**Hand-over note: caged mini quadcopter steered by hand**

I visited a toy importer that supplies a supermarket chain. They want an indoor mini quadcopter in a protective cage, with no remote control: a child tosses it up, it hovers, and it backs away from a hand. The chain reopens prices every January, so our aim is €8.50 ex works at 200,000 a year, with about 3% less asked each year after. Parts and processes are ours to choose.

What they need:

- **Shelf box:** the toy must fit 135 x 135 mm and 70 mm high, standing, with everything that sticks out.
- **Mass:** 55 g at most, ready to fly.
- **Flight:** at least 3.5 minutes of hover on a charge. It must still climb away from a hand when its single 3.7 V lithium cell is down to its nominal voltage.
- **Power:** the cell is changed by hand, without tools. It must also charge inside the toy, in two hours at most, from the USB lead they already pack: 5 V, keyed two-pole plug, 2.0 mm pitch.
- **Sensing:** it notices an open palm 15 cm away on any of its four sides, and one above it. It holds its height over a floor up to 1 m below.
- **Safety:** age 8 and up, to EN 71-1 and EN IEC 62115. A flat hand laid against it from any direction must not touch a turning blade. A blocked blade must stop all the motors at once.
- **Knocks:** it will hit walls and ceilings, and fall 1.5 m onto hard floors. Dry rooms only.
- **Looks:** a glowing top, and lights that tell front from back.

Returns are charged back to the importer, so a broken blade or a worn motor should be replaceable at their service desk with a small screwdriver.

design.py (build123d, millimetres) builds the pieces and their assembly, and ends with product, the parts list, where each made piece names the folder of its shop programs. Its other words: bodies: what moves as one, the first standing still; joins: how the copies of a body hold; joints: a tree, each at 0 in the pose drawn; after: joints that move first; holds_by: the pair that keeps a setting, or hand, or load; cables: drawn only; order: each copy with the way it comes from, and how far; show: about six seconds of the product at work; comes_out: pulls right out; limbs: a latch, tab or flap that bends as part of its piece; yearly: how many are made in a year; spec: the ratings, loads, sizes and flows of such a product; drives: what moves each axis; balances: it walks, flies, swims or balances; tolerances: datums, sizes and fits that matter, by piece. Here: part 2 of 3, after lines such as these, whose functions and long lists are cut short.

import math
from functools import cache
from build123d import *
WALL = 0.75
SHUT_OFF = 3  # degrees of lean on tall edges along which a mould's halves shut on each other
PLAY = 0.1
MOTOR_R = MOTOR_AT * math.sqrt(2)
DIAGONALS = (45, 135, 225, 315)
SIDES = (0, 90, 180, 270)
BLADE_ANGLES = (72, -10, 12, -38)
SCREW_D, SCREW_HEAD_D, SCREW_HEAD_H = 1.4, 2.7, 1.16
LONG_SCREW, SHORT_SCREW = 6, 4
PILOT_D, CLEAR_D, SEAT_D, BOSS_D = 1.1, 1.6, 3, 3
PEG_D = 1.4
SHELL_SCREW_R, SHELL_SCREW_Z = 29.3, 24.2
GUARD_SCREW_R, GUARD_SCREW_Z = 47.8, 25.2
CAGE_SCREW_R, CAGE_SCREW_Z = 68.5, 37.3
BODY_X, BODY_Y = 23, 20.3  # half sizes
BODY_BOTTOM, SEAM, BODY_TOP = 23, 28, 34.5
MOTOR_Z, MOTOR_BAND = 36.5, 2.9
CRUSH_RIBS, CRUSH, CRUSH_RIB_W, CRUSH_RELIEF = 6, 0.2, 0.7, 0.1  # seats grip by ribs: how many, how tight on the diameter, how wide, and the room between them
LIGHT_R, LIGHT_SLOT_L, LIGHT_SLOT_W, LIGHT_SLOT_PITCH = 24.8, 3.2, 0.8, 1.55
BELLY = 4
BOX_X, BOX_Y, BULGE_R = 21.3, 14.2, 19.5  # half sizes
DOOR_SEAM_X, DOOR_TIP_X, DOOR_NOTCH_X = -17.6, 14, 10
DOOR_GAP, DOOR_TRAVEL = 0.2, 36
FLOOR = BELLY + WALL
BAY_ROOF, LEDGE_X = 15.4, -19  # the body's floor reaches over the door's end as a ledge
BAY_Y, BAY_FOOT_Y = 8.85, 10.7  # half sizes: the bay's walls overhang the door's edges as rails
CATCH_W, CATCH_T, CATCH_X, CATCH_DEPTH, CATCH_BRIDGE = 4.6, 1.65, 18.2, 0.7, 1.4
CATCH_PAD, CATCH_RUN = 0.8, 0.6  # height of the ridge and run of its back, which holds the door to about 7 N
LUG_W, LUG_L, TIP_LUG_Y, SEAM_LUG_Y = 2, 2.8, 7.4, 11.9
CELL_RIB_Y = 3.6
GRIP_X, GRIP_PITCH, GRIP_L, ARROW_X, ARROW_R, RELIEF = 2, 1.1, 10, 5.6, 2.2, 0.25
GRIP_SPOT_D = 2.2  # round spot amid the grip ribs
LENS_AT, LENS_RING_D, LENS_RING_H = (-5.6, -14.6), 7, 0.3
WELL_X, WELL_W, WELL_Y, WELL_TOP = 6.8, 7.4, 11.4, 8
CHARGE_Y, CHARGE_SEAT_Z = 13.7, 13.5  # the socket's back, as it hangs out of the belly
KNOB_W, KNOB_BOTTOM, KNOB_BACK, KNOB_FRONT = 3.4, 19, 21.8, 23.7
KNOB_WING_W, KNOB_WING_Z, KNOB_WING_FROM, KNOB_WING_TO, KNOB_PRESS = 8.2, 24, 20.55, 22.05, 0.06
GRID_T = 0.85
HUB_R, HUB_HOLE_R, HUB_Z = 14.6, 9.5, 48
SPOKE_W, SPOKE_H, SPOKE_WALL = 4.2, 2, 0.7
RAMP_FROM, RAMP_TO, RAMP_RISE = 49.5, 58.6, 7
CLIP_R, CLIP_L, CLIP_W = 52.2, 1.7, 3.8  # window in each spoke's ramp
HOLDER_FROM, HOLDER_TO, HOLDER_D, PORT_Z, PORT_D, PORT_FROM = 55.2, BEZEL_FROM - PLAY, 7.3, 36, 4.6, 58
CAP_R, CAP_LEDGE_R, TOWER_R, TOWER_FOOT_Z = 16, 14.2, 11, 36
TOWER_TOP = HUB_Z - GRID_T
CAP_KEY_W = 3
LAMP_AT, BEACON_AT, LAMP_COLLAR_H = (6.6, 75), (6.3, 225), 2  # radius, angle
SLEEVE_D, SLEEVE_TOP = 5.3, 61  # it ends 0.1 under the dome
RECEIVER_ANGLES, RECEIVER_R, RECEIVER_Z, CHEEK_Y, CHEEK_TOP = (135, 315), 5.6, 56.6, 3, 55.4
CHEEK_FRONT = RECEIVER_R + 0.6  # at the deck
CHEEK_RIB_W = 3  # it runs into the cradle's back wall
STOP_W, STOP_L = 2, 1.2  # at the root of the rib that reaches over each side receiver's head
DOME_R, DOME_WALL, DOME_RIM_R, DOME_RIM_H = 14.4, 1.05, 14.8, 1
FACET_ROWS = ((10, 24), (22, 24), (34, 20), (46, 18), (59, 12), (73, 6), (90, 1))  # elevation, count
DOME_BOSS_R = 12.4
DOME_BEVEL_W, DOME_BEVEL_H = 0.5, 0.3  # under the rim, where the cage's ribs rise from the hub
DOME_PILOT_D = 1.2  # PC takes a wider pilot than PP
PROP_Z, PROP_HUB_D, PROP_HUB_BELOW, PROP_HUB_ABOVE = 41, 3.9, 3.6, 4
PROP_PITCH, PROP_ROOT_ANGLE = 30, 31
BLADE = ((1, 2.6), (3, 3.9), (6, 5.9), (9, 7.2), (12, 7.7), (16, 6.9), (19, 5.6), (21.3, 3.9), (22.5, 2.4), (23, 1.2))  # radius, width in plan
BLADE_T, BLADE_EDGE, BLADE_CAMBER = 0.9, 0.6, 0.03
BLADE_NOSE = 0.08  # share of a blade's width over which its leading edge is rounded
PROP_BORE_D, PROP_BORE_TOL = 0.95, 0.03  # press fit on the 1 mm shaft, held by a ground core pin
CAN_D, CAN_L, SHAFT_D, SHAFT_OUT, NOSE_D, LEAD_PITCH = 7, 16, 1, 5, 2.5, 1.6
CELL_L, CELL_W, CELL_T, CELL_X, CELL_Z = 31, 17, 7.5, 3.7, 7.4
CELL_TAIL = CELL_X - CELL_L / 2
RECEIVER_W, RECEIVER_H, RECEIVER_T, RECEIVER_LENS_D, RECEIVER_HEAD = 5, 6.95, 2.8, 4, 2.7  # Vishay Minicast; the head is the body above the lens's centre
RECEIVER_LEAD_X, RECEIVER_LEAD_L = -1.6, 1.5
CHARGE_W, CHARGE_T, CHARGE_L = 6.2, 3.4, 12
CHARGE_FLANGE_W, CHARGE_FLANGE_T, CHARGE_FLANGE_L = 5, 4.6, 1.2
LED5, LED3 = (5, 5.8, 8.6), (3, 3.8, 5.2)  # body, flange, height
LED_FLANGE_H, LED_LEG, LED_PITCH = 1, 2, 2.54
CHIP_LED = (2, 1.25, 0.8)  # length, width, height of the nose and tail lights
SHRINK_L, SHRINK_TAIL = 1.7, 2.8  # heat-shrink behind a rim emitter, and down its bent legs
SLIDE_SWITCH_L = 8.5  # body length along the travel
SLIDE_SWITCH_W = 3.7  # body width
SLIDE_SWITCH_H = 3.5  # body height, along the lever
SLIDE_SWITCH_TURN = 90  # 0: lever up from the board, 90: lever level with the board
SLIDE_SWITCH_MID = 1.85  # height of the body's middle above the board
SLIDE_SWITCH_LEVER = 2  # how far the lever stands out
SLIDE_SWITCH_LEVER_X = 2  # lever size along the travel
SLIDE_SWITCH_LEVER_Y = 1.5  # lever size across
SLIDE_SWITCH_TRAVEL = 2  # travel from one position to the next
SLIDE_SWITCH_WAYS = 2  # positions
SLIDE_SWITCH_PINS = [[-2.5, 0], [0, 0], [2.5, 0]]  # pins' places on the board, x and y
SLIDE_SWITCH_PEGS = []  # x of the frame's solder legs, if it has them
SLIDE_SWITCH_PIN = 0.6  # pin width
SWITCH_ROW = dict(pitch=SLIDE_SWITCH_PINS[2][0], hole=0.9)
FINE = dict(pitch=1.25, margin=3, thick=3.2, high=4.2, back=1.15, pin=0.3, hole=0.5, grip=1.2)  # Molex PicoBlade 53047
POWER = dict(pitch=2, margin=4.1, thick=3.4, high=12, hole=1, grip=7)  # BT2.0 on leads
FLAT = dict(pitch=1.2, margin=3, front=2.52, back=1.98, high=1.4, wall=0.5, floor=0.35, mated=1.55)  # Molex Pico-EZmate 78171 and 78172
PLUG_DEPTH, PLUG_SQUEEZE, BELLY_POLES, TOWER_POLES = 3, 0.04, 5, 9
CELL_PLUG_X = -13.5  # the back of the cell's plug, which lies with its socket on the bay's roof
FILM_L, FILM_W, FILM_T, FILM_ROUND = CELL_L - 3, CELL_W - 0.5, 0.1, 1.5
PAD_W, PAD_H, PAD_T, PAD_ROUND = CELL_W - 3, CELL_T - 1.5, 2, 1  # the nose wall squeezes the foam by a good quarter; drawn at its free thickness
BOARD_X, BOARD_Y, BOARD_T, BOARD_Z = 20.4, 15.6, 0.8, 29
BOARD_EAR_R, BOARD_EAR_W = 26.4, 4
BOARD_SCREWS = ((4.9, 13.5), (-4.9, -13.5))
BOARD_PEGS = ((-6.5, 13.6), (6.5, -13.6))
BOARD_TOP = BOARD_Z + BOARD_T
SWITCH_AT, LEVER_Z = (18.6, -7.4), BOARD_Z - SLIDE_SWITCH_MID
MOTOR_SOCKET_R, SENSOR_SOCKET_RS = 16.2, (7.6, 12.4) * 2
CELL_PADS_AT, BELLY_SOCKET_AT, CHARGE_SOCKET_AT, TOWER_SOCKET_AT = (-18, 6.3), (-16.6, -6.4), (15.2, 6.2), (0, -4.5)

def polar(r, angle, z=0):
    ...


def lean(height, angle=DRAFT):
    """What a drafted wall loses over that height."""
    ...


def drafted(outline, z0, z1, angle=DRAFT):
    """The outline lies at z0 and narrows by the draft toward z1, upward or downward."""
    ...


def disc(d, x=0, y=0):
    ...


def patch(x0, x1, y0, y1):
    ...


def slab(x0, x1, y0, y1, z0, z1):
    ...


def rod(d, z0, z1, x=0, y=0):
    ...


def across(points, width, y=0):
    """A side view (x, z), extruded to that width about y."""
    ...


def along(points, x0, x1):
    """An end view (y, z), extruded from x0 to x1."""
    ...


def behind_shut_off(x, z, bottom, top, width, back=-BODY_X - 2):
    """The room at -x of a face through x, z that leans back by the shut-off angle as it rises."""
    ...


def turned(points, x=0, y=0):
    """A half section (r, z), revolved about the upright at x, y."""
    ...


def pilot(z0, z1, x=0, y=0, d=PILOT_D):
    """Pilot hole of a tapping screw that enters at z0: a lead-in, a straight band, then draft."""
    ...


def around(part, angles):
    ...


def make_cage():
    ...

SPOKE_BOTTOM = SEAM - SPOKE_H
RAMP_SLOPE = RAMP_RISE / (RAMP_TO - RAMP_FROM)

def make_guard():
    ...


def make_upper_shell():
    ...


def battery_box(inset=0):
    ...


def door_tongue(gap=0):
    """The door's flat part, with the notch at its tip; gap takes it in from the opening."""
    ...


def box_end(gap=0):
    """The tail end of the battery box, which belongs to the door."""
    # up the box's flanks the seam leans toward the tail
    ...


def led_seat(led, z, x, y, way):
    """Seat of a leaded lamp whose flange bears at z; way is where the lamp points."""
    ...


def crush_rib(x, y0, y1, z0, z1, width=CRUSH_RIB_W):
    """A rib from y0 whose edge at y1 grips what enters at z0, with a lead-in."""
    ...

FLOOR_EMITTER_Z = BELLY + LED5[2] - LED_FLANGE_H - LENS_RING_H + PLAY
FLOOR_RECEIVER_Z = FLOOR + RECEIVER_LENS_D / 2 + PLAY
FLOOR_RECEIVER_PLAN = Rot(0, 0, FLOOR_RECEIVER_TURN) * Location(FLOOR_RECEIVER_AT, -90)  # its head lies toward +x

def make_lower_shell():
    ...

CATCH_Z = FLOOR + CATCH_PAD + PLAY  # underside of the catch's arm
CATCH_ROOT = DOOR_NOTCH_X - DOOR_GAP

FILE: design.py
@cache
def make_door():
    with BuildPart() as door:
        add(battery_box())
        add(battery_box(WALL), mode=Mode.SUBTRACT)
        add(box_end(DOOR_GAP), mode=Mode.INTERSECT)
        extrude((door_tongue(DOOR_GAP) & patch(DOOR_SEAM_X - 1, BOX_X, -BOX_Y, BOX_Y)).moved(Location((0, 0, BELLY))), WALL, dir=(0, 0, 1))
        # four lugs that slide in over the box's floor
        lug = lambda x: [(x - 1.5, FLOOR), (x, FLOOR), (x, FLOOR + PLAY), (x + LUG_L - 0.6, FLOOR + PLAY), (x + LUG_L, FLOOR + 0.3), (x + LUG_L, FLOOR + 1), (x - 1.5, FLOOR + 1)]
        for s in (1, -1):
            add(across(lug(DOOR_TIP_X - DOOR_GAP), LUG_W, s * TIP_LUG_Y))
            add(across(lug(DOOR_SEAM_X - DOOR_GAP - 0.05), LUG_W, s * SEAM_LUG_Y))
            # rib that the cell lies on; it runs at full height into the catch's root
            add(across([(WALL / 2 - BOX_X, FLOOR), (CATCH_ROOT, FLOOR), (CATCH_ROOT, CATCH_Z + CATCH_T), (CATCH_ROOT - CATCH_BRIDGE, CELL_Z), (WALL / 2 - BOX_X, CELL_Z)], WALL, s * CELL_RIB_Y))
        # a bridge from rail to rail carries the tapered spring arm, whose barb drops behind the ridge
        side = [(BAY_Y - 0.35, FLOOR), (BAY_Y - 0.35, FLOOR + 1.2), (CELL_RIB_Y + 1, CATCH_Z + CATCH_T)]
        add(along(side + [(-y, z) for y, z in side[::-1]], CATCH_ROOT - CATCH_BRIDGE, CATCH_ROOT))
        slope = CATCH_RUN / CATCH_PAD
        barb = CATCH_X - CATCH_RUN - PLAY * slope + 0.05
        add(across([(CATCH_ROOT - 1.2, FLOOR), (CATCH_ROOT, FLOOR), (CATCH_ROOT, CATCH_Z), (barb, CATCH_Z), (barb + (CATCH_DEPTH + PLAY) * slope, CATCH_Z - CATCH_DEPTH - PLAY), (barb + 0.9, CATCH_Z - CATCH_DEPTH - PLAY),
                    (barb + 2, CATCH_Z + 0.1), (barb + 2, CATCH_Z + WALL), (CATCH_ROOT, CATCH_Z + CATCH_T), (CATCH_ROOT - 1.2, CATCH_Z + CATCH_T)], CATCH_W))
        # grip ribs and arrow
        with BuildSketch(Plane.XY.offset(BELLY)):
            with Locations((GRIP_X, 0)):
                with GridLocations(GRIP_PITCH, 0, 3, 1):
                    SlotOverall(GRIP_L, 0.6, rotation=90)
                Circle(GRIP_SPOT_D / 2)
            with Locations((ARROW_X, 0)):
                RegularPolygon(ARROW_R, 3)
        extrude(amount=-RELIEF)
    return door.part


def knob_pocket():
    tip = SWITCH_AT[0] + SLIDE_SWITCH_H / 2 + SLIDE_SWITCH_LEVER
    wide, high = (SLIDE_SWITCH_LEVER_X - KNOB_PRESS) / 2, (SLIDE_SWITCH_LEVER_Y - KNOB_PRESS) / 2
    return slab(KNOB_WING_FROM, tip + PLAY, -wide, wide, LEVER_Z - high, LEVER_Z + high)


@cache
def make_knob():
    """It is pressed onto the switch's lever; its wings run behind the nose wall, and its bar hangs below the body and the guard, where a fingertip reaches it."""
    top = LEVER_Z + (SLIDE_SWITCH_LEVER_Y - KNOB_PRESS) / 2
    with BuildPart() as knob:
        add(slab(KNOB_BACK, KNOB_FRONT, -KNOB_W / 2, KNOB_W / 2, KNOB_BOTTOM, top))
        fillet(knob.edges().filter_by(Axis.X).group_by(Axis.Z)[0], 1)
        fillet(knob.faces().sort_by(Axis.X)[-1].edges().sort_by(Axis.Z)[:-1], 0.4)
        add(slab(KNOB_WING_FROM, KNOB_WING_TO, -KNOB_WING_W / 2, KNOB_WING_W / 2, KNOB_WING_Z, top + WALL))
        add(knob_pocket(), mode=Mode.SUBTRACT)
        chamfer(knob.faces().sort_by(Axis.X)[0].inner_wires()[0].edges(), 0.15)
    return knob.part


# ---------------------------------------------------------------- tower and dome
TOWER_DECK = HUB_Z - WALL  # underside of the deck that holds the lamps
RECEIVER_TOP = RECEIVER_Z + RECEIVER_HEAD
LAMP_XY, BEACON_XY = polar(*LAMP_AT)[:2], polar(*BEACON_AT)[:2]


def receiver_window(top):
    """The way by which a side receiver goes up through the deck."""
    return drafted(patch(RECEIVER_R - RECEIVER_T - 0.16, RECEIVER_R + RECEIVER_LENS_D / 2 + 0.3, -CHEEK_Y - PLAY, CHEEK_Y + PLAY), TOWER_DECK - PLAY, top)


def receiver_stop():
    """A rib on the sleeve backs a side receiver, and reaches over its head."""
    return drafted(patch(SLEEVE_D / 2 - 0.8, RECEIVER_R - RECEIVER_T + STOP_L, -STOP_W / 2, STOP_W / 2), CHEEK_TOP - 0.2, RECEIVER_TOP + WALL, SHUT_OFF)


def behind_cheek_fronts():
    return behind_shut_off(CHEEK_FRONT, HUB_Z, TOWER_DECK, CHEEK_TOP, 2 * TOWER_R, 0)


def receiver_cradle():
    """Two cheeks with a rib each grip a side receiver, hardest at the back wall, which ties them."""
    half, rib_x, grip = CHEEK_Y + WALL + 0.15, RECEIVER_R - 0.2 - CHEEK_RIB_W / 2, (RECEIVER_W - CRUSH) / 2
    with BuildPart() as cradle:
        add(drafted(patch(RECEIVER_R - RECEIVER_T - WALL - 0.2, CHEEK_FRONT + 1, -half, half), HUB_Z - 0.2, CHEEK_TOP) & behind_cheek_fronts())
        add(receiver_stop())
        add(receiver_window(RECEIVER_TOP), mode=Mode.SUBTRACT)
        add([crush_rib(rib_x, s * (CHEEK_Y + 0.3), s * grip, CHEEK_TOP - 2.9, CHEEK_TOP, CHEEK_RIB_W) for s in (1, -1)])
    return cradle.part


@cache
def make_tower():
    base, neck, top_r = BODY_TOP - WALL, HUB_HOLE_R - PLAY, TOWER_R - lean(TOWER_TOP - TOWER_FOOT_Z) - 0.1
    with BuildPart() as tower:
        add(turned([(CAP_R, base), (CAP_R, BODY_TOP), (CAP_LEDGE_R, BODY_TOP + 0.1), (TOWER_R + 0.6, TOWER_FOOT_Z - 0.7), (TOWER_R, TOWER_FOOT_Z), (top_r, TOWER_TOP),
                    (neck, TOWER_TOP), (neck, HUB_Z - 0.3), (neck - 0.3, HUB_Z), (0, HUB_Z), (0, TOWER_DECK),
                    (neck - WALL, TOWER_DECK), (neck - WALL, TOWER_TOP - WALL), (top_r - WALL, TOWER_TOP - WALL), (TOWER_R - WALL, TOWER_FOOT_Z - 0.3),
                    (TOWER_R + 0.2, TOWER_FOOT_Z - 1.4), (CAP_LEDGE_R - 0.2, base)]))
        add(slab(CAP_LEDGE_R - 0.2, CAP_R - 0.6, -CAP_KEY_W / 2, CAP_KEY_W / 2, base - WALL, base))
        # the board's two screws go into these bosses and draw the cap down on its ledge
        add([drafted(disc(BOSS_D + 0.1, x, y), BODY_TOP - 0.15, BOARD_TOP) for x, y in BOARD_SCREWS])
        add([pilot(BOARD_TOP, base, x, y) for x, y in BOARD_SCREWS], mode=Mode.SUBTRACT)
        # collars for the colour lamp and the upper emitter; the sleeve reaches the dome, so that the upper sensor sees none of its reflections
        add([drafted(disc(LED3[0] + 2 * WALL + 4 * CRUSH_RELIEF, x, y), HUB_Z - 0.2, HUB_Z + LAMP_COLLAR_H) for x, y in (LAMP_XY, BEACON_XY)])
        add(drafted(disc(SLEEVE_D), HUB_Z - 0.2, SLEEVE_TOP))
        add(around(receiver_window(HUB_Z + PLAY), RECEIVER_ANGLES), mode=Mode.SUBTRACT)
        add(around(receiver_cradle(), RECEIVER_ANGLES))
        add([led_seat(LED3, TOWER_DECK, x, y, 1) for x, y in ((0, 0), LAMP_XY, BEACON_XY)], mode=Mode.SUBTRACT)
        add(drafted(disc(LED3[0] + 0.5), SLEEVE_TOP, TOWER_DECK + LED3[2] - LED_FLANGE_H), mode=Mode.SUBTRACT)
    return tower.part


def ball(radius):
    with BuildPart() as half:
        Sphere(radius, arc_size1=0, arc_size2=90, align=(Align.CENTER, Align.CENTER, Align.MIN))
    return half.part


@cache
def make_dome():
    with BuildPart() as dome:
        with BuildSketch():
            Rectangle(3 * DOME_R, 3 * DOME_R)
        extrude(amount=2 * DOME_R)
        for row, (elevation, count) in enumerate(FACET_ROWS):
            for k in range(count):
                normal = Vector(polar(math.cos(math.radians(elevation)), (k + row % 2 / 2) * 360 / count, math.sin(math.radians(elevation))))
                split(bisect_by=Plane(normal * DOME_R, z_dir=normal), keep=Keep.BOTTOM)
        add(rod(2 * DOME_RIM_R, 0, DOME_RIM_H))
        add(turned([(DOME_RIM_R - DOME_BEVEL_W, 0), (DOME_RIM_R + DOME_BEVEL_W, 0), (DOME_RIM_R + DOME_BEVEL_W, 2 * DOME_BEVEL_H)]), mode=Mode.SUBTRACT)
        add(ball(DOME_R - DOME_WALL), mode=Mode.SUBTRACT)
        # two bosses for screws and two for pegs
        bosses = [drafted(disc(d, DOME_BOSS_R), DOME_R - 4, 0).rotate(Axis.Z, a) for a, d in zip(DIAGONALS, (BOSS_D + 0.5, PEG_D + 1.2) * 2)]
        add(Compound(bosses) & ball(DOME_R - 0.3))
        add(around(pilot(0, SHORT_SCREW - GRID_T + 0.5, DOME_BOSS_R, d=DOME_PILOT_D), DIAGONALS[::2]), mode=Mode.SUBTRACT)
        add(around(turned([(0, 0), (PEG_D / 2, 0), (PEG_D / 2, -0.9), (PEG_D / 2 - 0.2, -1.2), (0, -1.2)], DOME_BOSS_R), DIAGONALS[1::2]))
    return dome.part


# ---------------------------------------------------------------- propellers
def blade_line(r, width, hand):
    """Trailing edge, middle and leading edge of a blade's camber line, as (y, z)."""
    angle = min(math.atan(PROP_PITCH / (2 * math.pi * r)), math.radians(PROP_ROOT_ANGLE))
    rise = width / 2 * math.tan(angle)
    return (-hand * width / 2, -rise), (0, BLADE_CAMBER * width), (hand * width / 2, rise)


def propeller(hand):
    """hand: 1 turns anticlockwise seen from above, -1 clockwise."""
    with BuildPart() as blade:
        for r, width in BLADE:
            line, thick = blade_line(r, width, hand), (BLADE_EDGE, BLADE_T, BLADE_EDGE)
            upper, lower = ([(y, z + side * t / 2) for (y, z), t in zip(line, thick)] for side in (1, -1))
            with BuildSketch(Plane.YZ.offset(r)):
                with BuildLine():
                    for trailing, middle, corner in (upper, lower):
                        shoulder = Spline(trailing, middle, corner, mode=Mode.PRIVATE) @ (1 - BLADE_NOSE)
                        Spline(trailing, middle, shoulder)
                        Bezier(shoulder, corner, line[2])
                    Line(lower[0], upper[0])
                make_face()
        loft()
    with BuildPart() as prop:
        add(drafted(disc(PROP_HUB_D), 0, PROP_HUB_ABOVE))
        fillet(prop.edges().sort_by(Axis.Z)[-1], 1.4)
        add(drafted(disc(PROP_HUB_D), 0, -PROP_HUB_BELOW))
        add(around(blade.part, (0, 180)))
        floor, r = MOTOR_Z + SHAFT_OUT - PROP_Z, PROP_BORE_D / 2
        add(turned([(0, -PROP_HUB_BELOW), (r + 0.3, -PROP_HUB_BELOW), (r, 0.3 - PROP_HUB_BELOW), (r, floor), (0, floor)]), mode=Mode.SUBTRACT)
    return prop.part


@cache
def make_propeller_ccw():
    return propeller(1)


@cache
def make_propeller_cw():
    return propeller(-1)


# ---------------------------------------------------------------- board, film and pad
DOWN = Rot(180, 0, 0)


def under_board(x, y, facing):
    """Place of a part on the board's underside, its front turned to that angle."""
    return Location((x, y, BOARD_Z), (0, 0, facing - 90)) * DOWN


MOTOR_SOCKETS = [under_board(*polar(MOTOR_SOCKET_R, a)[:2], a) for a in DIAGONALS]
SENSOR_SOCKETS = [under_board(*polar(r, a)[:2], a) for r, a in zip(SENSOR_SOCKET_RS, SIDES)]
CELL_PADS = under_board(*CELL_PADS_AT, 0)
NOSE_LIGHTS = [under_board(*polar(LIGHT_R, a)[:2], a) for a in (45, 315)]
TAIL_LIGHTS = [under_board(*polar(LIGHT_R, a)[:2], a) for a in (135, 225)]
BELLY_SOCKET = under_board(*BELLY_SOCKET_AT, 180)
CHARGE_SOCKET = under_board(*CHARGE_SOCKET_AT, 0)
TOWER_SOCKET = Location((*TOWER_SOCKET_AT, BOARD_TOP))
SWITCH = under_board(*SWITCH_AT, 0)


def pole_xs(poles, pitch):
    return [(k - (poles - 1) / 2) * pitch for k in range(poles)]


def pin_places(place, poles, pitch):
    return [(place * Pos(x, 0, 0)).position for x in pole_xs(poles, pitch)]


def board_outline():
    with BuildSketch() as outline:
        Rectangle(2 * BOARD_X, 2 * BOARD_Y)
        with PolarLocations(0, 2, 45, 180):
            Rectangle(2 * BOARD_EAR_R, BOARD_EAR_W)
        fillet(outline.vertices(), 0.5)
    return outline.sketch


@cache
def make_flight_board():
    rows = [(CHARGE_SOCKET, 2, FINE), (BELLY_SOCKET, BELLY_POLES, FINE), (TOWER_SOCKET, TOWER_POLES, FINE), (CELL_PADS, 2, POWER), (SWITCH, 3, SWITCH_ROW)]
    with BuildPart() as board:
        extrude(board_outline(), BOARD_T)
        with Locations(*BOARD_SCREWS, *BOARD_PEGS):
            Hole(CLEAR_D / 2)
        for place, poles, series in rows:
            with Locations(*[(p.X, p.Y) for p in pin_places(place, poles, series["pitch"])]):
                Hole(series["hole"] / 2)
    return board.part


def make_insulator():
    with BuildPart() as film:
        with BuildSketch():
            RectangleRounded(FILM_L, FILM_W, FILM_ROUND)
        extrude(amount=FILM_T)
    return film.part


def make_cell_pad():
    with BuildPart() as pad:
        with BuildSketch():
            RectangleRounded(PAD_H, PAD_W, PAD_ROUND)
        extrude(amount=PAD_T)
    return pad.part


# ---------------------------------------------------------------- bought parts
def tapping_screw(length):
    with BuildPart() as screw:
        with BuildSketch(Plane.XZ):
            with BuildLine():
                Polyline((SCREW_HEAD_D / 2, 0.6), (SCREW_HEAD_D / 2, 0), (SCREW_D / 2, 0), (SCREW_D / 2, 0.8 * SCREW_D - length), (0.15, -length), (0, -length), (0, SCREW_HEAD_H), (0.8, SCREW_HEAD_H))
                TangentArc((0.8, SCREW_HEAD_H), (SCREW_HEAD_D / 2, 0.6), tangent=(1, 0))
            make_face()
        revolve(axis=Axis.Z)
        with Locations((0, 0, SCREW_HEAD_H)):
            Box(1.6, 0.4, 1.3, mode=Mode.SUBTRACT)
            Box(0.4, 1.6, 1.3, mode=Mode.SUBTRACT)
    return screw.part


def make_long_screw():
    return tapping_screw(LONG_SCREW)


def make_short_screw():
    return tapping_screw(SHORT_SCREW)


def make_motor_can():
    with BuildPart() as can:
        add(rod(CAN_D, -CAN_L, 0))
        fillet(can.edges().group_by(Axis.Z)[-1], 0.4)
        add(rod(NOSE_D, 0, 0.5))  # front bearing
        add(rod(CAN_D - 1, -CAN_L, 0.4 - CAN_L), mode=Mode.SUBTRACT)  # the brush cap lies inside the rim
        add(rod(SHAFT_D + 0.06, 2 - CAN_L, 0.5), mode=Mode.SUBTRACT)
    return can.part


def make_motor_shaft():
    with BuildPart() as shaft:
        add(rod(SHAFT_D, 3 - CAN_L, SHAFT_OUT))
        chamfer(shaft.edges().group_by(Axis.Z)[-1], 0.1)
    return shaft.part


def make_cell():
    with BuildPart() as cell:
        Box(CELL_L, CELL_W, CELL_T, align=(Align.CENTER, Align.CENTER, Align.MIN))
        fillet(cell.edges().filter_by(Axis.X), 1.2)
    return cell.part


def make_receiver():
    """The lens looks along +x from the origin; the leads leave at the bottom, and are cut short."""
    bottom = RECEIVER_HEAD - RECEIVER_H
    with BuildPart() as receiver:
        Sphere(RECEIVER_LENS_D / 2)
        add(slab(-RECEIVER_T, 0, -RECEIVER_W / 2, RECEIVER_W / 2, bottom, RECEIVER_HEAD))
        add([slab(RECEIVER_LEAD_X - 0.2, RECEIVER_LEAD_X + 0.2, y - 0.25, y + 0.25, bottom - RECEIVER_LEAD_L, bottom) for y in pole_xs(3, LED_PITCH)])
    return receiver.part


def leaded_lamp(d, flange, height):
    """The face of the flange that bears lies on z = 0."""
    with BuildPart() as lamp:
        add(rod(d, 0, height - LED_FLANGE_H))
        fillet(lamp.edges().group_by(Axis.Z)[-1], d / 2 - 0.1)
        add(rod(flange, -LED_FLANGE_H, 0))
        add([slab(x - 0.25, x + 0.25, -0.25, 0.25, -LED_FLANGE_H - LED_LEG, -LED_FLANGE_H) for x in pole_xs(2, LED_PITCH)])
    return lamp.part


def make_emitter():
    return leaded_lamp(*LED5)


def make_top_emitter():
    return leaded_lamp(*LED3)


def make_rim_emitter():
    """Its legs are bent toward +x; black heat-shrink over them and the flange lets no light out backward."""
    d, flange, height = LED3
    with BuildPart() as lamp:
        add(rod(d, 0, height - LED_FLANGE_H))
        fillet(lamp.edges().group_by(Axis.Z)[-1], d / 2 - 0.1)
        add(turned([(0, 0), (flange / 2 + 0.15, 0), (flange / 2 + 0.15, -LED_FLANGE_H), (d / 2, -SHRINK_L), (0, -SHRINK_L)]))
        add(across([(-0.6, 0.6 - SHRINK_L), (SHRINK_TAIL, 0.6 - SHRINK_L), (SHRINK_TAIL, -0.6 - SHRINK_L), (0.4, -0.6 - SHRINK_L), (-0.6, -SHRINK_L)], LED_PITCH + 0.8))
    return lamp.part


def make_dome_lamp():
    return leaded_lamp(*LED3)


def make_echo_sensor():
    return leaded_lamp(*LED3)


def chip_led():
    """Soldered under an ear of the board, over the slots in the arm's root."""
    length, width, height = CHIP_LED
    return slab(-length / 2, length / 2, -width / 2, width / 2, 0, height)


def make_nose_light():
    return chip_led()


def make_tail_light():
    return chip_led()


def make_charging_socket():
    """Its back bears on z = 0 and its mouth looks down."""
    with BuildPart() as socket:
        add(slab(-CHARGE_W / 2, CHARGE_W / 2, -CHARGE_T / 2, CHARGE_T / 2, -CHARGE_L, 0))
        chamfer(socket.edges().group_by(Axis.Z)[0], 0.3)
        add(slab(-CHARGE_FLANGE_W / 2, CHARGE_FLANGE_W / 2, -CHARGE_FLANGE_T / 2, CHARGE_FLANGE_T / 2, -CHARGE_FLANGE_L, 0))
        add(slab(0.6 - CHARGE_W / 2, CHARGE_W / 2 - 0.6, 0.6 - CHARGE_T / 2, CHARGE_T / 2 - 0.6, -CHARGE_L, 4.5 - CHARGE_L), mode=Mode.SUBTRACT)
        add([rod(0.5, 1 - CHARGE_L, 5 - CHARGE_L, x) for x in pole_xs(2, POWER["pitch"])])
    return socket.part


def plug_nose(poles, series, squeeze=0):
    """Section of a plug where it enters its socket, with the key; the socket is tighter by squeeze."""
    width, thick = (poles - 1) * series["pitch"] + series["margin"] - 1.2 - squeeze, series["thick"] - 1.2 - squeeze
    with BuildSketch() as nose:
        Rectangle(width, thick)
        add(patch(-0.4, 0.4, 0, thick / 2 + 0.3))
    return nose.sketch


def housing_width(poles, series):
    return (poles - 1) * series["pitch"] + series["margin"]


def plug_seat(series):
    """Where a plug's nose stands in its upright socket."""
    return Location((0, series["back"] - series["thick"] / 2, series["high"] - PLUG_DEPTH))


def board_socket(poles, series):
    half = housing_width(poles, series) / 2
    with BuildPart() as socket:
        add(slab(-half, half, series["back"] - series["thick"], series["back"], 0, series["high"]))
        extrude(plug_nose(poles, series, PLUG_SQUEEZE).moved(plug_seat(series)), PLUG_DEPTH, mode=Mode.SUBTRACT)
        add([rod(series["pin"], -BOARD_T - 0.8, 0, x) for x in pole_xs(poles, series["pitch"])])
    return socket.part


def plug(poles, series, thinner=0.6):
    with BuildPart() as housing:
        extrude(plug_nose(poles, series), PLUG_DEPTH)
        chamfer(housing.faces().sort_by(Axis.Z)[0].edges(), 0.12)
        with BuildSketch(Plane.XY.offset(PLUG_DEPTH)):
            Rectangle(housing_width(poles, series) - 0.2, series["thick"] - thinner)
        extrude(amount=series["grip"])
    return housing.part


def flat_outline(poles, squeeze=0):
    """Plan of a flat plug; its leads leave by a neck toward -y, which keys it."""
    half, wall = housing_width(poles, FLAT) / 2 - FLAT["wall"] - squeeze / 2, FLAT["wall"]
    with BuildSketch() as plan:
        add(patch(-half, half, wall - FLAT["front"] + squeeze / 2, FLAT["back"] - wall - squeeze / 2))
        add(patch(0.5 - half, half - 0.5, -FLAT["front"], 0))
    return plan.sketch


def flat_socket(poles):
    """Soldered flat on the board; its plug is pressed straight down into it."""
    half = housing_width(poles, FLAT) / 2
    with BuildPart() as socket:
        add(slab(-half, half, -FLAT["front"], FLAT["back"], 0, FLAT["high"]))
        extrude(flat_outline(poles, PLUG_SQUEEZE).moved(Location((0, 0, FLAT["floor"]))), FLAT["high"], mode=Mode.SUBTRACT)
    return socket.part


def flat_plug(poles):
    with BuildPart() as housing:
        extrude(flat_outline(poles).moved(Location((0, 0, FLAT["floor"]))), FLAT["mated"] - FLAT["floor"])
        chamfer(housing.faces().sort_by(Axis.Z)[0].edges(), 0.15)
    return housing.part


def make_motor_socket():
    return flat_socket(2)


def make_sensor_socket():
    return flat_socket(3)  # the third pole keeps a motor's plug out


def make_pigtail_socket():
    return board_socket(2, FINE)


def make_belly_socket():
    return board_socket(BELLY_POLES, FINE)


def make_tower_socket():
    return board_socket(TOWER_POLES, FINE)


def make_cell_socket():
    """In line on its leads; the plug's nose stands on z = 0."""
    half = housing_width(2, POWER) / 2
    with BuildPart() as socket:
        add(slab(-half, half, -POWER["thick"] / 2, POWER["thick"] / 2, PLUG_DEPTH - POWER["high"], PLUG_DEPTH))
        extrude(plug_nose(2, POWER, PLUG_SQUEEZE), PLUG_DEPTH, mode=Mode.SUBTRACT)
    return socket.part


def make_motor_plug():
    return flat_plug(2)


def make_sensor_plug():
    return flat_plug(3)


def make_two_pole_plug():
    return plug(2, FINE)


def make_belly_plug():
    return plug(BELLY_POLES, FINE)


def make_tower_plug():
    return plug(TOWER_POLES, FINE)


def make_cell_plug():
    return plug(2, POWER, 0)


def make_slide_switch_body():
    run = SLIDE_SWITCH_TRAVEL * (SLIDE_SWITCH_WAYS - 1)
    with BuildPart() as body:
        with Locations(Location((0, 0, SLIDE_SWITCH_MID), (SLIDE_SWITCH_TURN, 0, 0))):
            Box(SLIDE_SWITCH_L - 0.4, SLIDE_SWITCH_W - 0.4, SLIDE_SWITCH_H)  # base
            with Locations((0, 0, 0.4)):
                Box(SLIDE_SWITCH_L, SLIDE_SWITCH_W, SLIDE_SWITCH_H - 0.8)  # steel frame folded round it
            with Locations((0, 0, SLIDE_SWITCH_H / 2)):
                Box(SLIDE_SWITCH_LEVER_X + run + 0.2, SLIDE_SWITCH_LEVER_Y + 0.2, 2, mode=Mode.SUBTRACT)
        with Locations(*[(x, y, -1.2) for x, y in SLIDE_SWITCH_PINS]):
            Box(SLIDE_SWITCH_PIN, 0.4, 4)
        for x in SLIDE_SWITCH_PEGS:
            with Locations((x, 0, -1)):
                Box(0.3, 1.1, 4)
    return body.part


def make_slide_switch_lever():
    with BuildPart() as lever:
        with Locations(Location((-SLIDE_SWITCH_TRAVEL * (SLIDE_SWITCH_WAYS - 1) / 2, 0, SLIDE_SWITCH_MID), (SLIDE_SWITCH_TURN, 0, 0))):
            with Locations((0, 0, SLIDE_SWITCH_H / 2 - 0.95)):
                Box(SLIDE_SWITCH_LEVER_X, SLIDE_SWITCH_LEVER_Y, SLIDE_SWITCH_LEVER + 0.95, align=(Align.CENTER, Align.CENTER, Align.MIN))
    return lever.part


# ---------------------------------------------------------------- places
MOTORS = [Location(polar(MOTOR_R, a, MOTOR_Z), (0, 0, a)) for a in DIAGONALS]
PROPS = [Location(polar(MOTOR_R, a, PROP_Z), (0, 0, turn)) for a, turn in zip(DIAGONALS, BLADE_ANGLES)]
RIM_EMITTERS = [Location(polar(HOLDER_FROM, a, PORT_Z), (0, 0, a)) * Rot(0, 90, 0) for a in SIDES]
SIDE_RECEIVERS = [Location(polar(RECEIVER_R, a, RECEIVER_Z), (0, 0, a)) for a in RECEIVER_ANGLES]
BEACON = Location((*BEACON_XY, TOWER_DECK))
DOME_LAMP = Location((*LAMP_XY, TOWER_DECK))
TOP_SENSOR = Location((0, 0, TOWER_DECK), (0, 0, DIAGONALS[0]))
FLOOR_EMITTER = Location((*LENS_AT, FLOOR_EMITTER_Z)) * DOWN
FLOOR_RECEIVER = FLOOR_RECEIVER_PLAN * Location((0, 0, FLOOR_RECEIVER_Z), (0, 90, 0))
CHARGE_PORT = Location((WELL_X, CHARGE_Y, CHARGE_SEAT_Z))
KNOB = Location((0, SWITCH_AT[1] + SLIDE_SWITCH_TRAVEL / 2, 0))
PIGTAIL_PLUG, BELLY_PLUG, TOWER_PLUG = (place * plug_seat(FINE) for place in (CHARGE_SOCKET, BELLY_SOCKET, TOWER_SOCKET))
CELL_PLUG = Location(Plane((CELL_PLUG_X + POWER["grip"] + PLUG_DEPTH, 0, BAY_ROOF + WALL + POWER["thick"] / 2), x_dir=(0, -1, 0), z_dir=(-1, 0, 0)))
LONG_SCREWS = [Location(polar(r, a, z)) * DOWN for r, z in ((SHELL_SCREW_R, SHELL_SCREW_Z), (GUARD_SCREW_R, GUARD_SCREW_Z), (CAGE_SCREW_R, CAGE_SCREW_Z)) for a in DIAGONALS]
SHORT_SCREWS = [Location(at) * DOWN for at in (*((x, y, BOARD_Z) for x, y in BOARD_SCREWS), *(polar(DOME_BOSS_R, a, HUB_Z - GRID_T) for a in DIAGONALS[::2]))]

if __name__ == "__main__":
    can, shaft, receiver, long_screw, short_screw = make_motor_can(), make_motor_shaft(), make_receiver(), make_long_screw(), make_short_screw()
    assembly = Compound(children=[
        Location((0, 0, 0)) * make_upper_shell(),  # Upper shell-1
        Location((0, 0, 0)) * make_lower_shell(),  # Lower shell-1
        Location((0, 0, 0)) * make_door(),  # Battery door-1
        Location((0, 0, 0)) * make_guard(),  # Lower guard-1
        Location((0, 0, 0)) * make_cage(),  # Upper cage-1
        Location((0, 0, 0)) * make_tower(),  # Tower-1
        Location((0, 0, HUB_Z)) * make_dome(),  # Dome-1
        *[place * make_propeller_cw() for place in PROPS[::2]],  # Propeller CW
        *[place * make_propeller_ccw() for place in PROPS[1::2]],  # Propeller CCW
        *[place * can for place in MOTORS],  # Motor can
        *[place * shaft for place in MOTORS],  # Motor shaft
        Location((0, 0, BOARD_Z)) * make_flight_board(),  # Flight board-1
        SWITCH * make_slide_switch_body(),  # Switch body-1
        SWITCH * make_slide_switch_lever(),  # Switch lever-1
        KNOB * make_knob(),  # Switch knob-1
        *[place * make_motor_socket() for place in MOTOR_SOCKETS],  # Motor socket
        *[place * make_sensor_socket() for place in SENSOR_SOCKETS],  # Sensor socket
        *[place * make_nose_light() for place in NOSE_LIGHTS],  # Nose light
        *[place * make_tail_light() for place in TAIL_LIGHTS],  # Tail light
        CHARGE_SOCKET * make_pigtail_socket(),  # Pigtail socket-1
        BELLY_SOCKET * make_belly_socket(),  # Belly socket-1
        TOWER_SOCKET * make_tower_socket(),  # Tower socket-1
        CELL_PLUG * make_cell_socket(),  # Cell socket-1
        *[place * make_motor_plug() for place in MOTOR_SOCKETS],  # Motor plug
        *[place * make_sensor_plug() for place in SENSOR_SOCKETS],  # Sensor plug
        PIGTAIL_PLUG * make_two_pole_plug(),  # Two-pole plug-1
        BELLY_PLUG * make_belly_plug(),  # Belly plug-1
        TOWER_PLUG * make_tower_plug(),  # Tower plug-1
        CELL_PLUG * make_cell_plug(),  # Cell plug-1
        *[place * make_rim_emitter() for place in RIM_EMITTERS],  # Rim emitter
        *[place * receiver for place in (*SIDE_RECEIVERS, FLOOR_RECEIVER)],  # Receiver
        FLOOR_EMITTER * make_emitter(),  # Emitter-1
        BEACON * make_top_emitter(),  # Top emitter-1
        TOP_SENSOR * make_echo_sensor(),  # Echo sensor-1
        DOME_LAMP * make_dome_lamp(),  # Dome lamp-1
        CHARGE_PORT * make_charging_socket(),  # Charging socket-1
        Location((CELL_X, 0, CELL_Z)) * make_cell(),  # Cell-1
        Location((CELL_X, 0, CELL_Z + CELL_T)) * make_insulator(),  # Insulator-1
        Location((CELL_X + CELL_L / 2, 0, CELL_Z + CELL_T / 2), (0, 90, 0)) * make_cell_pad(),  # Cell pad-1
        *[place * long_screw for place in LONG_SCREWS],  # Long screw
        *[place * short_screw for place in SHORT_SCREWS],  # Short screw
    ])


# ---------------------------------------------------------------- wiring
MOTOR_WIRE, LAMP_WIRE, CELL_WIRE = 0.6, 0.5, 1.2  # the motors' leads are AWG 28 with a thin wall
UPWARD, DOWNWARD, AHEAD, ASTERN, LEFT, RIGHT = (0, 0, 1), (0, 0, -1), (1, 0, 0), (-1, 0, 0), (0, 1, 0), (0, -1, 0)
FOLD_R, FOLD_Y = 1.5, 6  # bend of a thin wire, and where it turns back in the tower


def wire(d, colour, points, angle=0):
    """A wire on the frame through (point, direction) pairs, turned by angle about the centre."""
    turn = lambda v: [round(c, 2) for c in Vector(v).rotate(Axis.Z, angle)]
    return {"d": d, "finish": f"{colour} plastic", "through": [["frame", turn(at), turn(way)] for at, way in points]}


def plug_ends(place, poles, series):
    return [(place * Pos(x, 0, PLUG_DEPTH + series["grip"])).position for x in pole_xs(poles, series["pitch"])]


def lamp_legs(place):
    return [(place * Pos(x, 0, -LED_FLANGE_H - LED_LEG)).position for x in pole_xs(2, LED_PITCH)]


def receiver_leads(place):
    return [(place * Pos(RECEIVER_LEAD_X, y, RECEIVER_HEAD - RECEIVER_H - RECEIVER_LEAD_L + 0.2)).position for y in pole_xs(3, LED_PITCH)]


FLAT_WIRE_Z = BOARD_Z - (FLAT["floor"] + FLAT["mated"]) / 2


def motor_lead(angle, side, colour):
    """Out of the brush cap, up the pod's groove, under the guard's ring, past the boss and into the plug."""
    rear, beside = MOTOR_Z - CAN_L + 0.4, MOTOR_R - CAN_D / 2 - MOTOR_WIRE / 2 - 0.05
    return wire(MOTOR_WIRE, colour, [
        ((MOTOR_R + 0.4, side * LEAD_PITCH / 2, rear), DOWNWARD), (((MOTOR_R + 0.4 + beside) / 2, side * 0.5, rear - 2.6), ASTERN), ((beside, side * 0.33, rear - 0.5), UPWARD),
        ((beside, side * 0.33, BODY_BOTTOM + 0.6), UPWARD), ((beside - 2.6, side * 0.8, SEAM - 2), (-1, side * 0.35, 0)), ((SHELL_SCREW_R, side * 2.05, SEAM - 1.5), ASTERN),
        ((MOTOR_SOCKET_R + FLAT["front"], side * FLAT["pitch"] / 2, FLAT_WIRE_Z), ASTERN)], angle)


def emitter_lead(angle, socket_r, side, colour):
    """From a rim emitter, down the ramp and along the spoke's channel."""
    level, beside = SPOKE_BOTTOM + SPOKE_WALL + LAMP_WIRE, side * LAMP_WIRE / 2
    return wire(LAMP_WIRE, colour, [
        ((HOLDER_FROM - SHRINK_L, side * LED_PITCH / 2, PORT_Z - SHRINK_TAIL), DOWNWARD), ((CLIP_R - 0.5, side * 0.7, SEAM + 1.5), (-1, -side * 0.2, -RAMP_SLOPE)),
        ((RAMP_FROM - 2, beside, level), ASTERN), ((BODY_Y, beside, level), ASTERN), ((socket_r + FLAT["front"], side * FLAT["pitch"], FLAT_WIRE_Z), ASTERN)], angle)


def tower_wire(colour, start, leg):
    """Folded to and fro in the tower, so that the board can be plugged in 20 mm below its posts."""
    x, z, fold = (start.X + leg.X) / 2, start.Z + FOLD_R, 2 * FOLD_R
    way = [(start, UPWARD), ((start.X, start.Y + FOLD_R, z), LEFT), ((x, FOLD_Y, z), LEFT), ((x, FOLD_Y + FOLD_R, z + FOLD_R), UPWARD), ((x, FOLD_Y, z + fold), RIGHT)]
    if leg.Y > 2:
        way += [((x, -2, z + fold), RIGHT), ((x, -2 - FOLD_R, z + fold + FOLD_R), UPWARD), ((x, -2, z + 2 * fold), LEFT), ((leg.X, leg.Y - FOLD_R, z + 2 * fold), LEFT)]
    else:
        way += [((leg.X, leg.Y + FOLD_R, z + fold), RIGHT), ((leg.X, leg.Y, z + fold + FOLD_R), UPWARD)]
    return wire(LAMP_WIRE, colour, [*way, (leg, UPWARD)])


def link(colour, start, end, level):
    """From one side receiver to the same lead of the other, under the upper sensor."""
    bend = math.hypot(start.X, start.Y)
    return wire(LAMP_WIRE, colour, [(start, DOWNWARD), ((start.X, start.Y, level + bend), DOWNWARD), ((0, 0, level), (end - start).normalized()), ((end.X, end.Y, level + bend), UPWARD), (end, UPWARD)])


def hanging(colour, start, end, level, bight, side):
    """From a plug under the board, round a bight over the bay that lets the lower shell come off, and down to a terminal."""
    start, end, bight = Vector(start), Vector(end), Vector(*bight, level)
    out, back = (Vector(v.X, v.Y, 0).normalized() for v in (bight - start, end - bight))
    across_bight = Vector(-out.Y, out.X, 0) * side
    first, last = start + out * 2.5, end - back * 2.5
    return wire(LAMP_WIRE, colour, [(start, DOWNWARD), ((first.X, first.Y, level), out), (bight - across_bight * 2.5 - out * 2.5, out), (bight, across_bight),
                                    ((last.X, last.Y, level), back), ((end.X, end.Y, level - 2.5), DOWNWARD), (end, DOWNWARD)])


CELL_BEND = 3 * CELL_WIRE + 0.1


def cell_lead(colour, end):
    """From the cell's tail round the roof bar into its plug: cell and plug slide out through the door together."""
    tail, low = CELL_PLUG_X - 0.5, end.Z - 2 * CELL_BEND
    return wire(CELL_WIRE, colour, [((CELL_TAIL, end.Y, low), ASTERN), ((tail, end.Y, low), ASTERN), ((tail - CELL_BEND, end.Y, low + CELL_BEND), UPWARD), ((tail, end.Y, end.Z), AHEAD), (end, AHEAD)])


def board_lead(colour, start, pad):
    """From the cell's socket in a bight over the bay, and up through the board: its slack lets the socket come 20 mm clear of the door's opening."""
    bend, level = CELL_BEND + POWER["pitch"] / 2 - start.Y, start.Z
    turn = start.X + 3
    return wire(CELL_WIRE, colour, [
        (start, AHEAD), ((turn, start.Y, level), AHEAD), ((turn + bend, start.Y + bend, level), LEFT), ((turn, start.Y + 2 * bend, level), ASTERN),
        ((pad.X + CELL_BEND, pad.Y, level), ASTERN), ((pad.X, pad.Y, level + CELL_BEND), UPWARD), (pad, UPWARD)])


by_y = lambda points: sorted(points, key=lambda p: p.Y)
TOWER_LEGS = [*lamp_legs(BEACON), *lamp_legs(TOP_SENSOR), *lamp_legs(DOME_LAMP), *receiver_leads(SIDE_RECEIVERS[1])]
BELLY_LEGS = [*lamp_legs(FLOOR_EMITTER), *(lead + Vector(0, 0, 0.2) for lead in receiver_leads(FLOOR_RECEIVER))]
CHARGE_TAGS = [(CHARGE_PORT * Pos(x, 0, 0)).position for x in pole_xs(2, POWER["pitch"])]
CELL_SOCKET_TAGS = [(CELL_PLUG * Pos(x, 0, PLUG_DEPTH - POWER["high"])).position for x in pole_xs(2, POWER["pitch"])]
TWO_CORES, THREE_CORES = ("red", "black"), ("white", "black", "red")

# Rails: VBAT, 3.7 V (3.0 to 4.2) from the cell through J1 and shunt R22, 3.2 A in hover and 5.8 A at full throttle; +3V0, 40 mA from regulator U3 behind switch SW1.
# Motors 1 to 4, 1 A each in hover, 1.45 A at full throttle and 2.2 A as they start one by one: VBAT and MOSFETs Q1 to Q4, by J2 to J5 (3 A) and two leads in each arm.
# All four sockets have VBAT on pin 1, which takes the red or the white lead, and the MOSFET on pin 2; the motor's own hand sets which way it turns.
# Amplifier U5 gives controller U1 the current in R22. U1 keeps it under 7 A, and stops all motors within 20 ms when one draws more than its pulse width explains, as a blocked one does (4.4 A).
# Rim emitters, 35 mA in 38 kHz bursts, one at a time: VBAT, R23 to R26 and Q8 to Q11, by J6 to J9 and two leads in each spoke.
# Side receivers, 1 mA, back to back above the cage's crown, each 45 degrees off two sides: a palm 150 mm from a port returns about 5 mW/m2 to them, and they need 0.12 to 0.25.
# The emitter that is lit tells the side, and its pulse width sets the reach. They share J10 and nine wires up the tower with the upper emitter (Q5, 60 mA pulsed), the upper sensor and the colour lamp.
# Floor emitter (Q6, 60 mA in 38 kHz bursts) and floor receiver: J11 and five wires. The shortest burst that still echoes tells the height, to about 1.3 m.
# Nose lights, blue, and tail lights, red, on the board's ears, 5 mA each: VBAT, R27 to R30 and Q12.
# Charging socket: 5 V from a USB lead, by J12 to charger U4, 0.21 A. With SW1 off the lead also feeds U1, which blinks the lights until the cell is full and starts no motor.
# The cell's own protection board is the fuse, and cuts off when it is shorted, flat, overcharged or hot.
# Stop: SW1 takes the cell from the controller, and the gates' pull-downs then hold all four motors off.
# Holding height, shying from a hand and stopping when blocked or turned over are the work of U1's program
cables = [
    *[motor_lead(a, side, colour) for a, pair in zip(DIAGONALS, (("red", "blue"), ("white", "black")) * 2) for side, colour in zip((1, -1), pair)],
    *[emitter_lead(a, r, side, colour) for a, r in zip(SIDES, SENSOR_SOCKET_RS) for side, colour in zip((1, -1), TWO_CORES)],
    *[tower_wire(colour, start, leg) for start, leg, colour in zip(plug_ends(TOWER_PLUG, TOWER_POLES, FINE), TOWER_LEGS, TWO_CORES * 3 + THREE_CORES)],
    *[link(colour, start, end, level) for start, end, colour, level in zip(*map(receiver_leads, SIDE_RECEIVERS), THREE_CORES, (43.3, 42.6, 41.9))],
    *[hanging(colour, start, leg, level, bight, side) for start, leg, colour, level, (bight, side)
      in zip(by_y(plug_ends(BELLY_PLUG, BELLY_POLES, FINE)), BELLY_LEGS, TWO_CORES + THREE_CORES, (19.4, 19.9, 19.9, 20.4, 20.9), [((8, -9), -1)] * 2 + [((14, 2), 1)] * 3)],
    *[hanging(colour, start, tag, level, (-6, 9), -1) for start, tag, colour, level in zip(by_y(plug_ends(PIGTAIL_PLUG, 2, FINE)), CHARGE_TAGS, TWO_CORES, (21.3, 21.7))],
    *[cell_lead(colour, end) for end, colour in zip(by_y(plug_ends(CELL_PLUG, 2, POWER)), TWO_CORES)],
    *[board_lead(colour, tag, pad) for tag, pad, colour in zip(by_y(CELL_SOCKET_TAGS), by_y(pin_places(CELL_PADS, 2, POWER["pitch"]))[::-1], TWO_CORES)],
]

# ---------------------------------------------------------------- product
FOUR = (1, 2, 3, 4)
PROP_COPIES = ("Propeller CW-1", "Propeller CCW-1", "Propeller CW-2", "Propeller CCW-2")
MOTOR_UNIT = "coreless motor 7 x 16, shaft 1, 3.7 V, 55000 rpm free, 0.7 ohm"
SWITCH_UNIT = "slide switch SPDT, non-shorting, 8.5 x 3.7, 2 mm travel, lever 2, right angle"
MATED = [*((f"Motor plug-{k}", f"Motor socket-{k}") for k in FOUR), *((f"Sensor plug-{k}", f"Sensor socket-{k}") for k in FOUR), ("Two-pole plug-1", "Pigtail socket-1"),
         ("Belly plug-1", "Belly socket-1"), ("Tower plug-1", "Tower socket-1")]
IN_TOWER = ["Top emitter-1", "Echo sensor-1", "Dome lamp-1", "Receiver-1", "Receiver-2"]
BOARD_LIGHTS = ["Nose light-1", "Nose light-2", "Tail light-1", "Tail light-2"]
BELOW, ABOVE, BEHIND = [0, 0, -1], [0, 0, 1], [-1, 0, 0]


def moulded(folder, material="PP", finish="black plastic"):
    return {"folder": folder, "material": material, "finish": finish}


def connector(name, grams):
    return {"bought": name, "material": "PA66, tinned brass", "finish": "white plastic", "grams": grams}


def copies(name, numbers=FOUR):
    return [f"{name}-{k}" for k in numbers]


def spin(turns, seconds, trim=(0, 0, 0, 0)):
    """All four rotors run on to that many turns; neighbours turn opposite ways."""
    return {"move": {f"rotor {k}": (-1) ** k * 360 * (turns + more) for k, more in zip(FOUR, trim)}, "seconds": seconds, "steady": True}


product = {
    "name": "Caged gesture-controlled mini quadcopter",
    "yearly": 200000,
    "balances": True,
    "pieces": {
        "Upper shell": moulded("upper_shell"),
        "Lower shell": moulded("lower_shell"),
        "Battery door": moulded("battery_door"),
        "Lower guard": moulded("lower_guard"),
        "Upper cage": moulded("upper_cage"),
        "Tower": moulded("tower"),
        "Switch knob": moulded("switch_knob"),
        "Dome": moulded("dome", "PC", "clear"),
        "Propeller CW": moulded("propeller_cw", finish="#ecdf10 plastic"),
        "Propeller CCW": moulded("propeller_ccw", finish="#ecdf10 plastic"),
        "Flight board": {"folder": "flight_board", "material": "FR4", "finish": "green"},
        "Insulator": {"folder": "insulator", "material": "PET", "finish": "white plastic"},
        "Cell pad": {"folder": "cell_pad", "material": "foam", "finish": "dark grey foam"},
        "Motor can": {"bought": MOTOR_UNIT, "material": "steel, nickel plated", "finish": "nickel", "grams": 2.5},
        "Motor shaft": {"bought": MOTOR_UNIT, "material": "stainless steel", "finish": "steel", "grams": 0.15},
        "Switch body": {"bought": SWITCH_UNIT, "material": "zinc steel", "finish": "zinc steel", "grams": 0.24},
        "Switch lever": {"bought": SWITCH_UNIT, "material": "pom", "finish": "black plastic", "grams": 0.04},
        "Cell": {"bought": "lithium polymer pouch cell 751730, 3.7 V, 250 mAh, 30C, with 10 A protection board, thermistor and leads",
                 "material": "foil pouch, lithium polymer", "finish": "silver foil", "grams": 7},
        "Receiver": {"bought": "infrared receiver TSOP38338, Minicast, 38 kHz, 2.5 to 5.5 V, 0.5 mA", "material": "epoxy", "finish": "black plastic", "grams": 0.22},
        "Rim emitter": {"bought": "infrared LED 3 mm, 940 nm, 40 degrees, dark tint, 1.25 V, 35 mA in bursts, on wires in black heat-shrink", "material": "epoxy", "finish": "black plastic", "grams": 0.09},
        "Top emitter": {"bought": "infrared LED 3 mm, 940 nm, 40 degrees, 1.3 V, 60 mA in pulses, 0.01 W mean", "material": "epoxy", "finish": "clear", "grams": 0.07},
        "Emitter": {"bought": "infrared LED 5 mm, 940 nm, 1.3 V, 60 mA in bursts, 0.03 W mean, on wires in black heat-shrink", "material": "epoxy", "finish": "clear", "grams": 0.22},
        "Echo sensor": {"bought": "infrared phototransistor 3 mm, 940 nm, daylight filter", "material": "epoxy", "finish": "black plastic", "grams": 0.07},
        "Dome lamp": {"bought": "LED 3 mm blue-violet, 20 mA", "material": "epoxy", "finish": "#6a5cff plastic", "grams": 0.07},
        "Nose light": {"bought": "chip LED 0805, blue, 5 mA", "material": "epoxy", "finish": "#2f6bff plastic", "grams": 0.005},
        "Tail light": {"bought": "chip LED 0805, red, 5 mA", "material": "epoxy", "finish": "#ff2a1f plastic", "grams": 0.005},
        "Charging socket": {"bought": "charging socket on wires, with a flange, 2 poles, 2.0 mm pitch, keyed, 2 A", "material": "PA66, tinned brass", "finish": "black plastic", "grams": 0.25},
        "Motor socket": connector("Pico-EZmate 78171 socket, 2 poles, top entry, 3 A", 0.03),
        "Sensor socket": connector("Pico-EZmate 78171 socket, 3 poles, top entry, 2.5 A", 0.04),
        "Pigtail socket": connector("PicoBlade 53047 socket, 2 poles, top entry, 1 A", 0.05),
        "Belly socket": connector("PicoBlade 53047 socket, 5 poles, top entry, 1 A", 0.1),
        "Tower socket": connector("PicoBlade 53047 socket, 9 poles, top entry, 1 A", 0.16),
        "Cell socket": connector("BT2.0 battery socket on leads, 2 solid pins, 9 A", 0.3),
        "Motor plug": connector("Pico-EZmate 78172 plug, 2 poles, 3 A on AWG 28", 0.02),
        "Sensor plug": connector("Pico-EZmate 78172 plug, 3 poles, 2.5 A", 0.03),
        "Two-pole plug": connector("PicoBlade 51021 plug, 2 poles, 1 A", 0.04),
        "Belly plug": connector("PicoBlade 51021 plug, 5 poles, 1 A", 0.08),
        "Tower plug": connector("PicoBlade 51021 plug, 9 poles, 1 A", 0.15),
        "Cell plug": connector("BT2.0 battery plug, 2 poles, 9 A", 0.25),
        "Long screw": {"bought": f"TAPPING {SCREW_D}x{LONG_SCREW}", "finish": "nickel"},
        "Short screw": {"bought": f"TAPPING {SCREW_D}x{SHORT_SCREW}", "finish": "nickel"},
    },
    "bodies": {"frame": ["Upper shell-1"], **{f"rotor {k}": [f"Motor shaft-{k}", prop] for k, prop in zip(FOUR, PROP_COPIES)}, "door": ["Battery door-1"], "lever": ["Switch lever-1", "Switch knob-1"]},
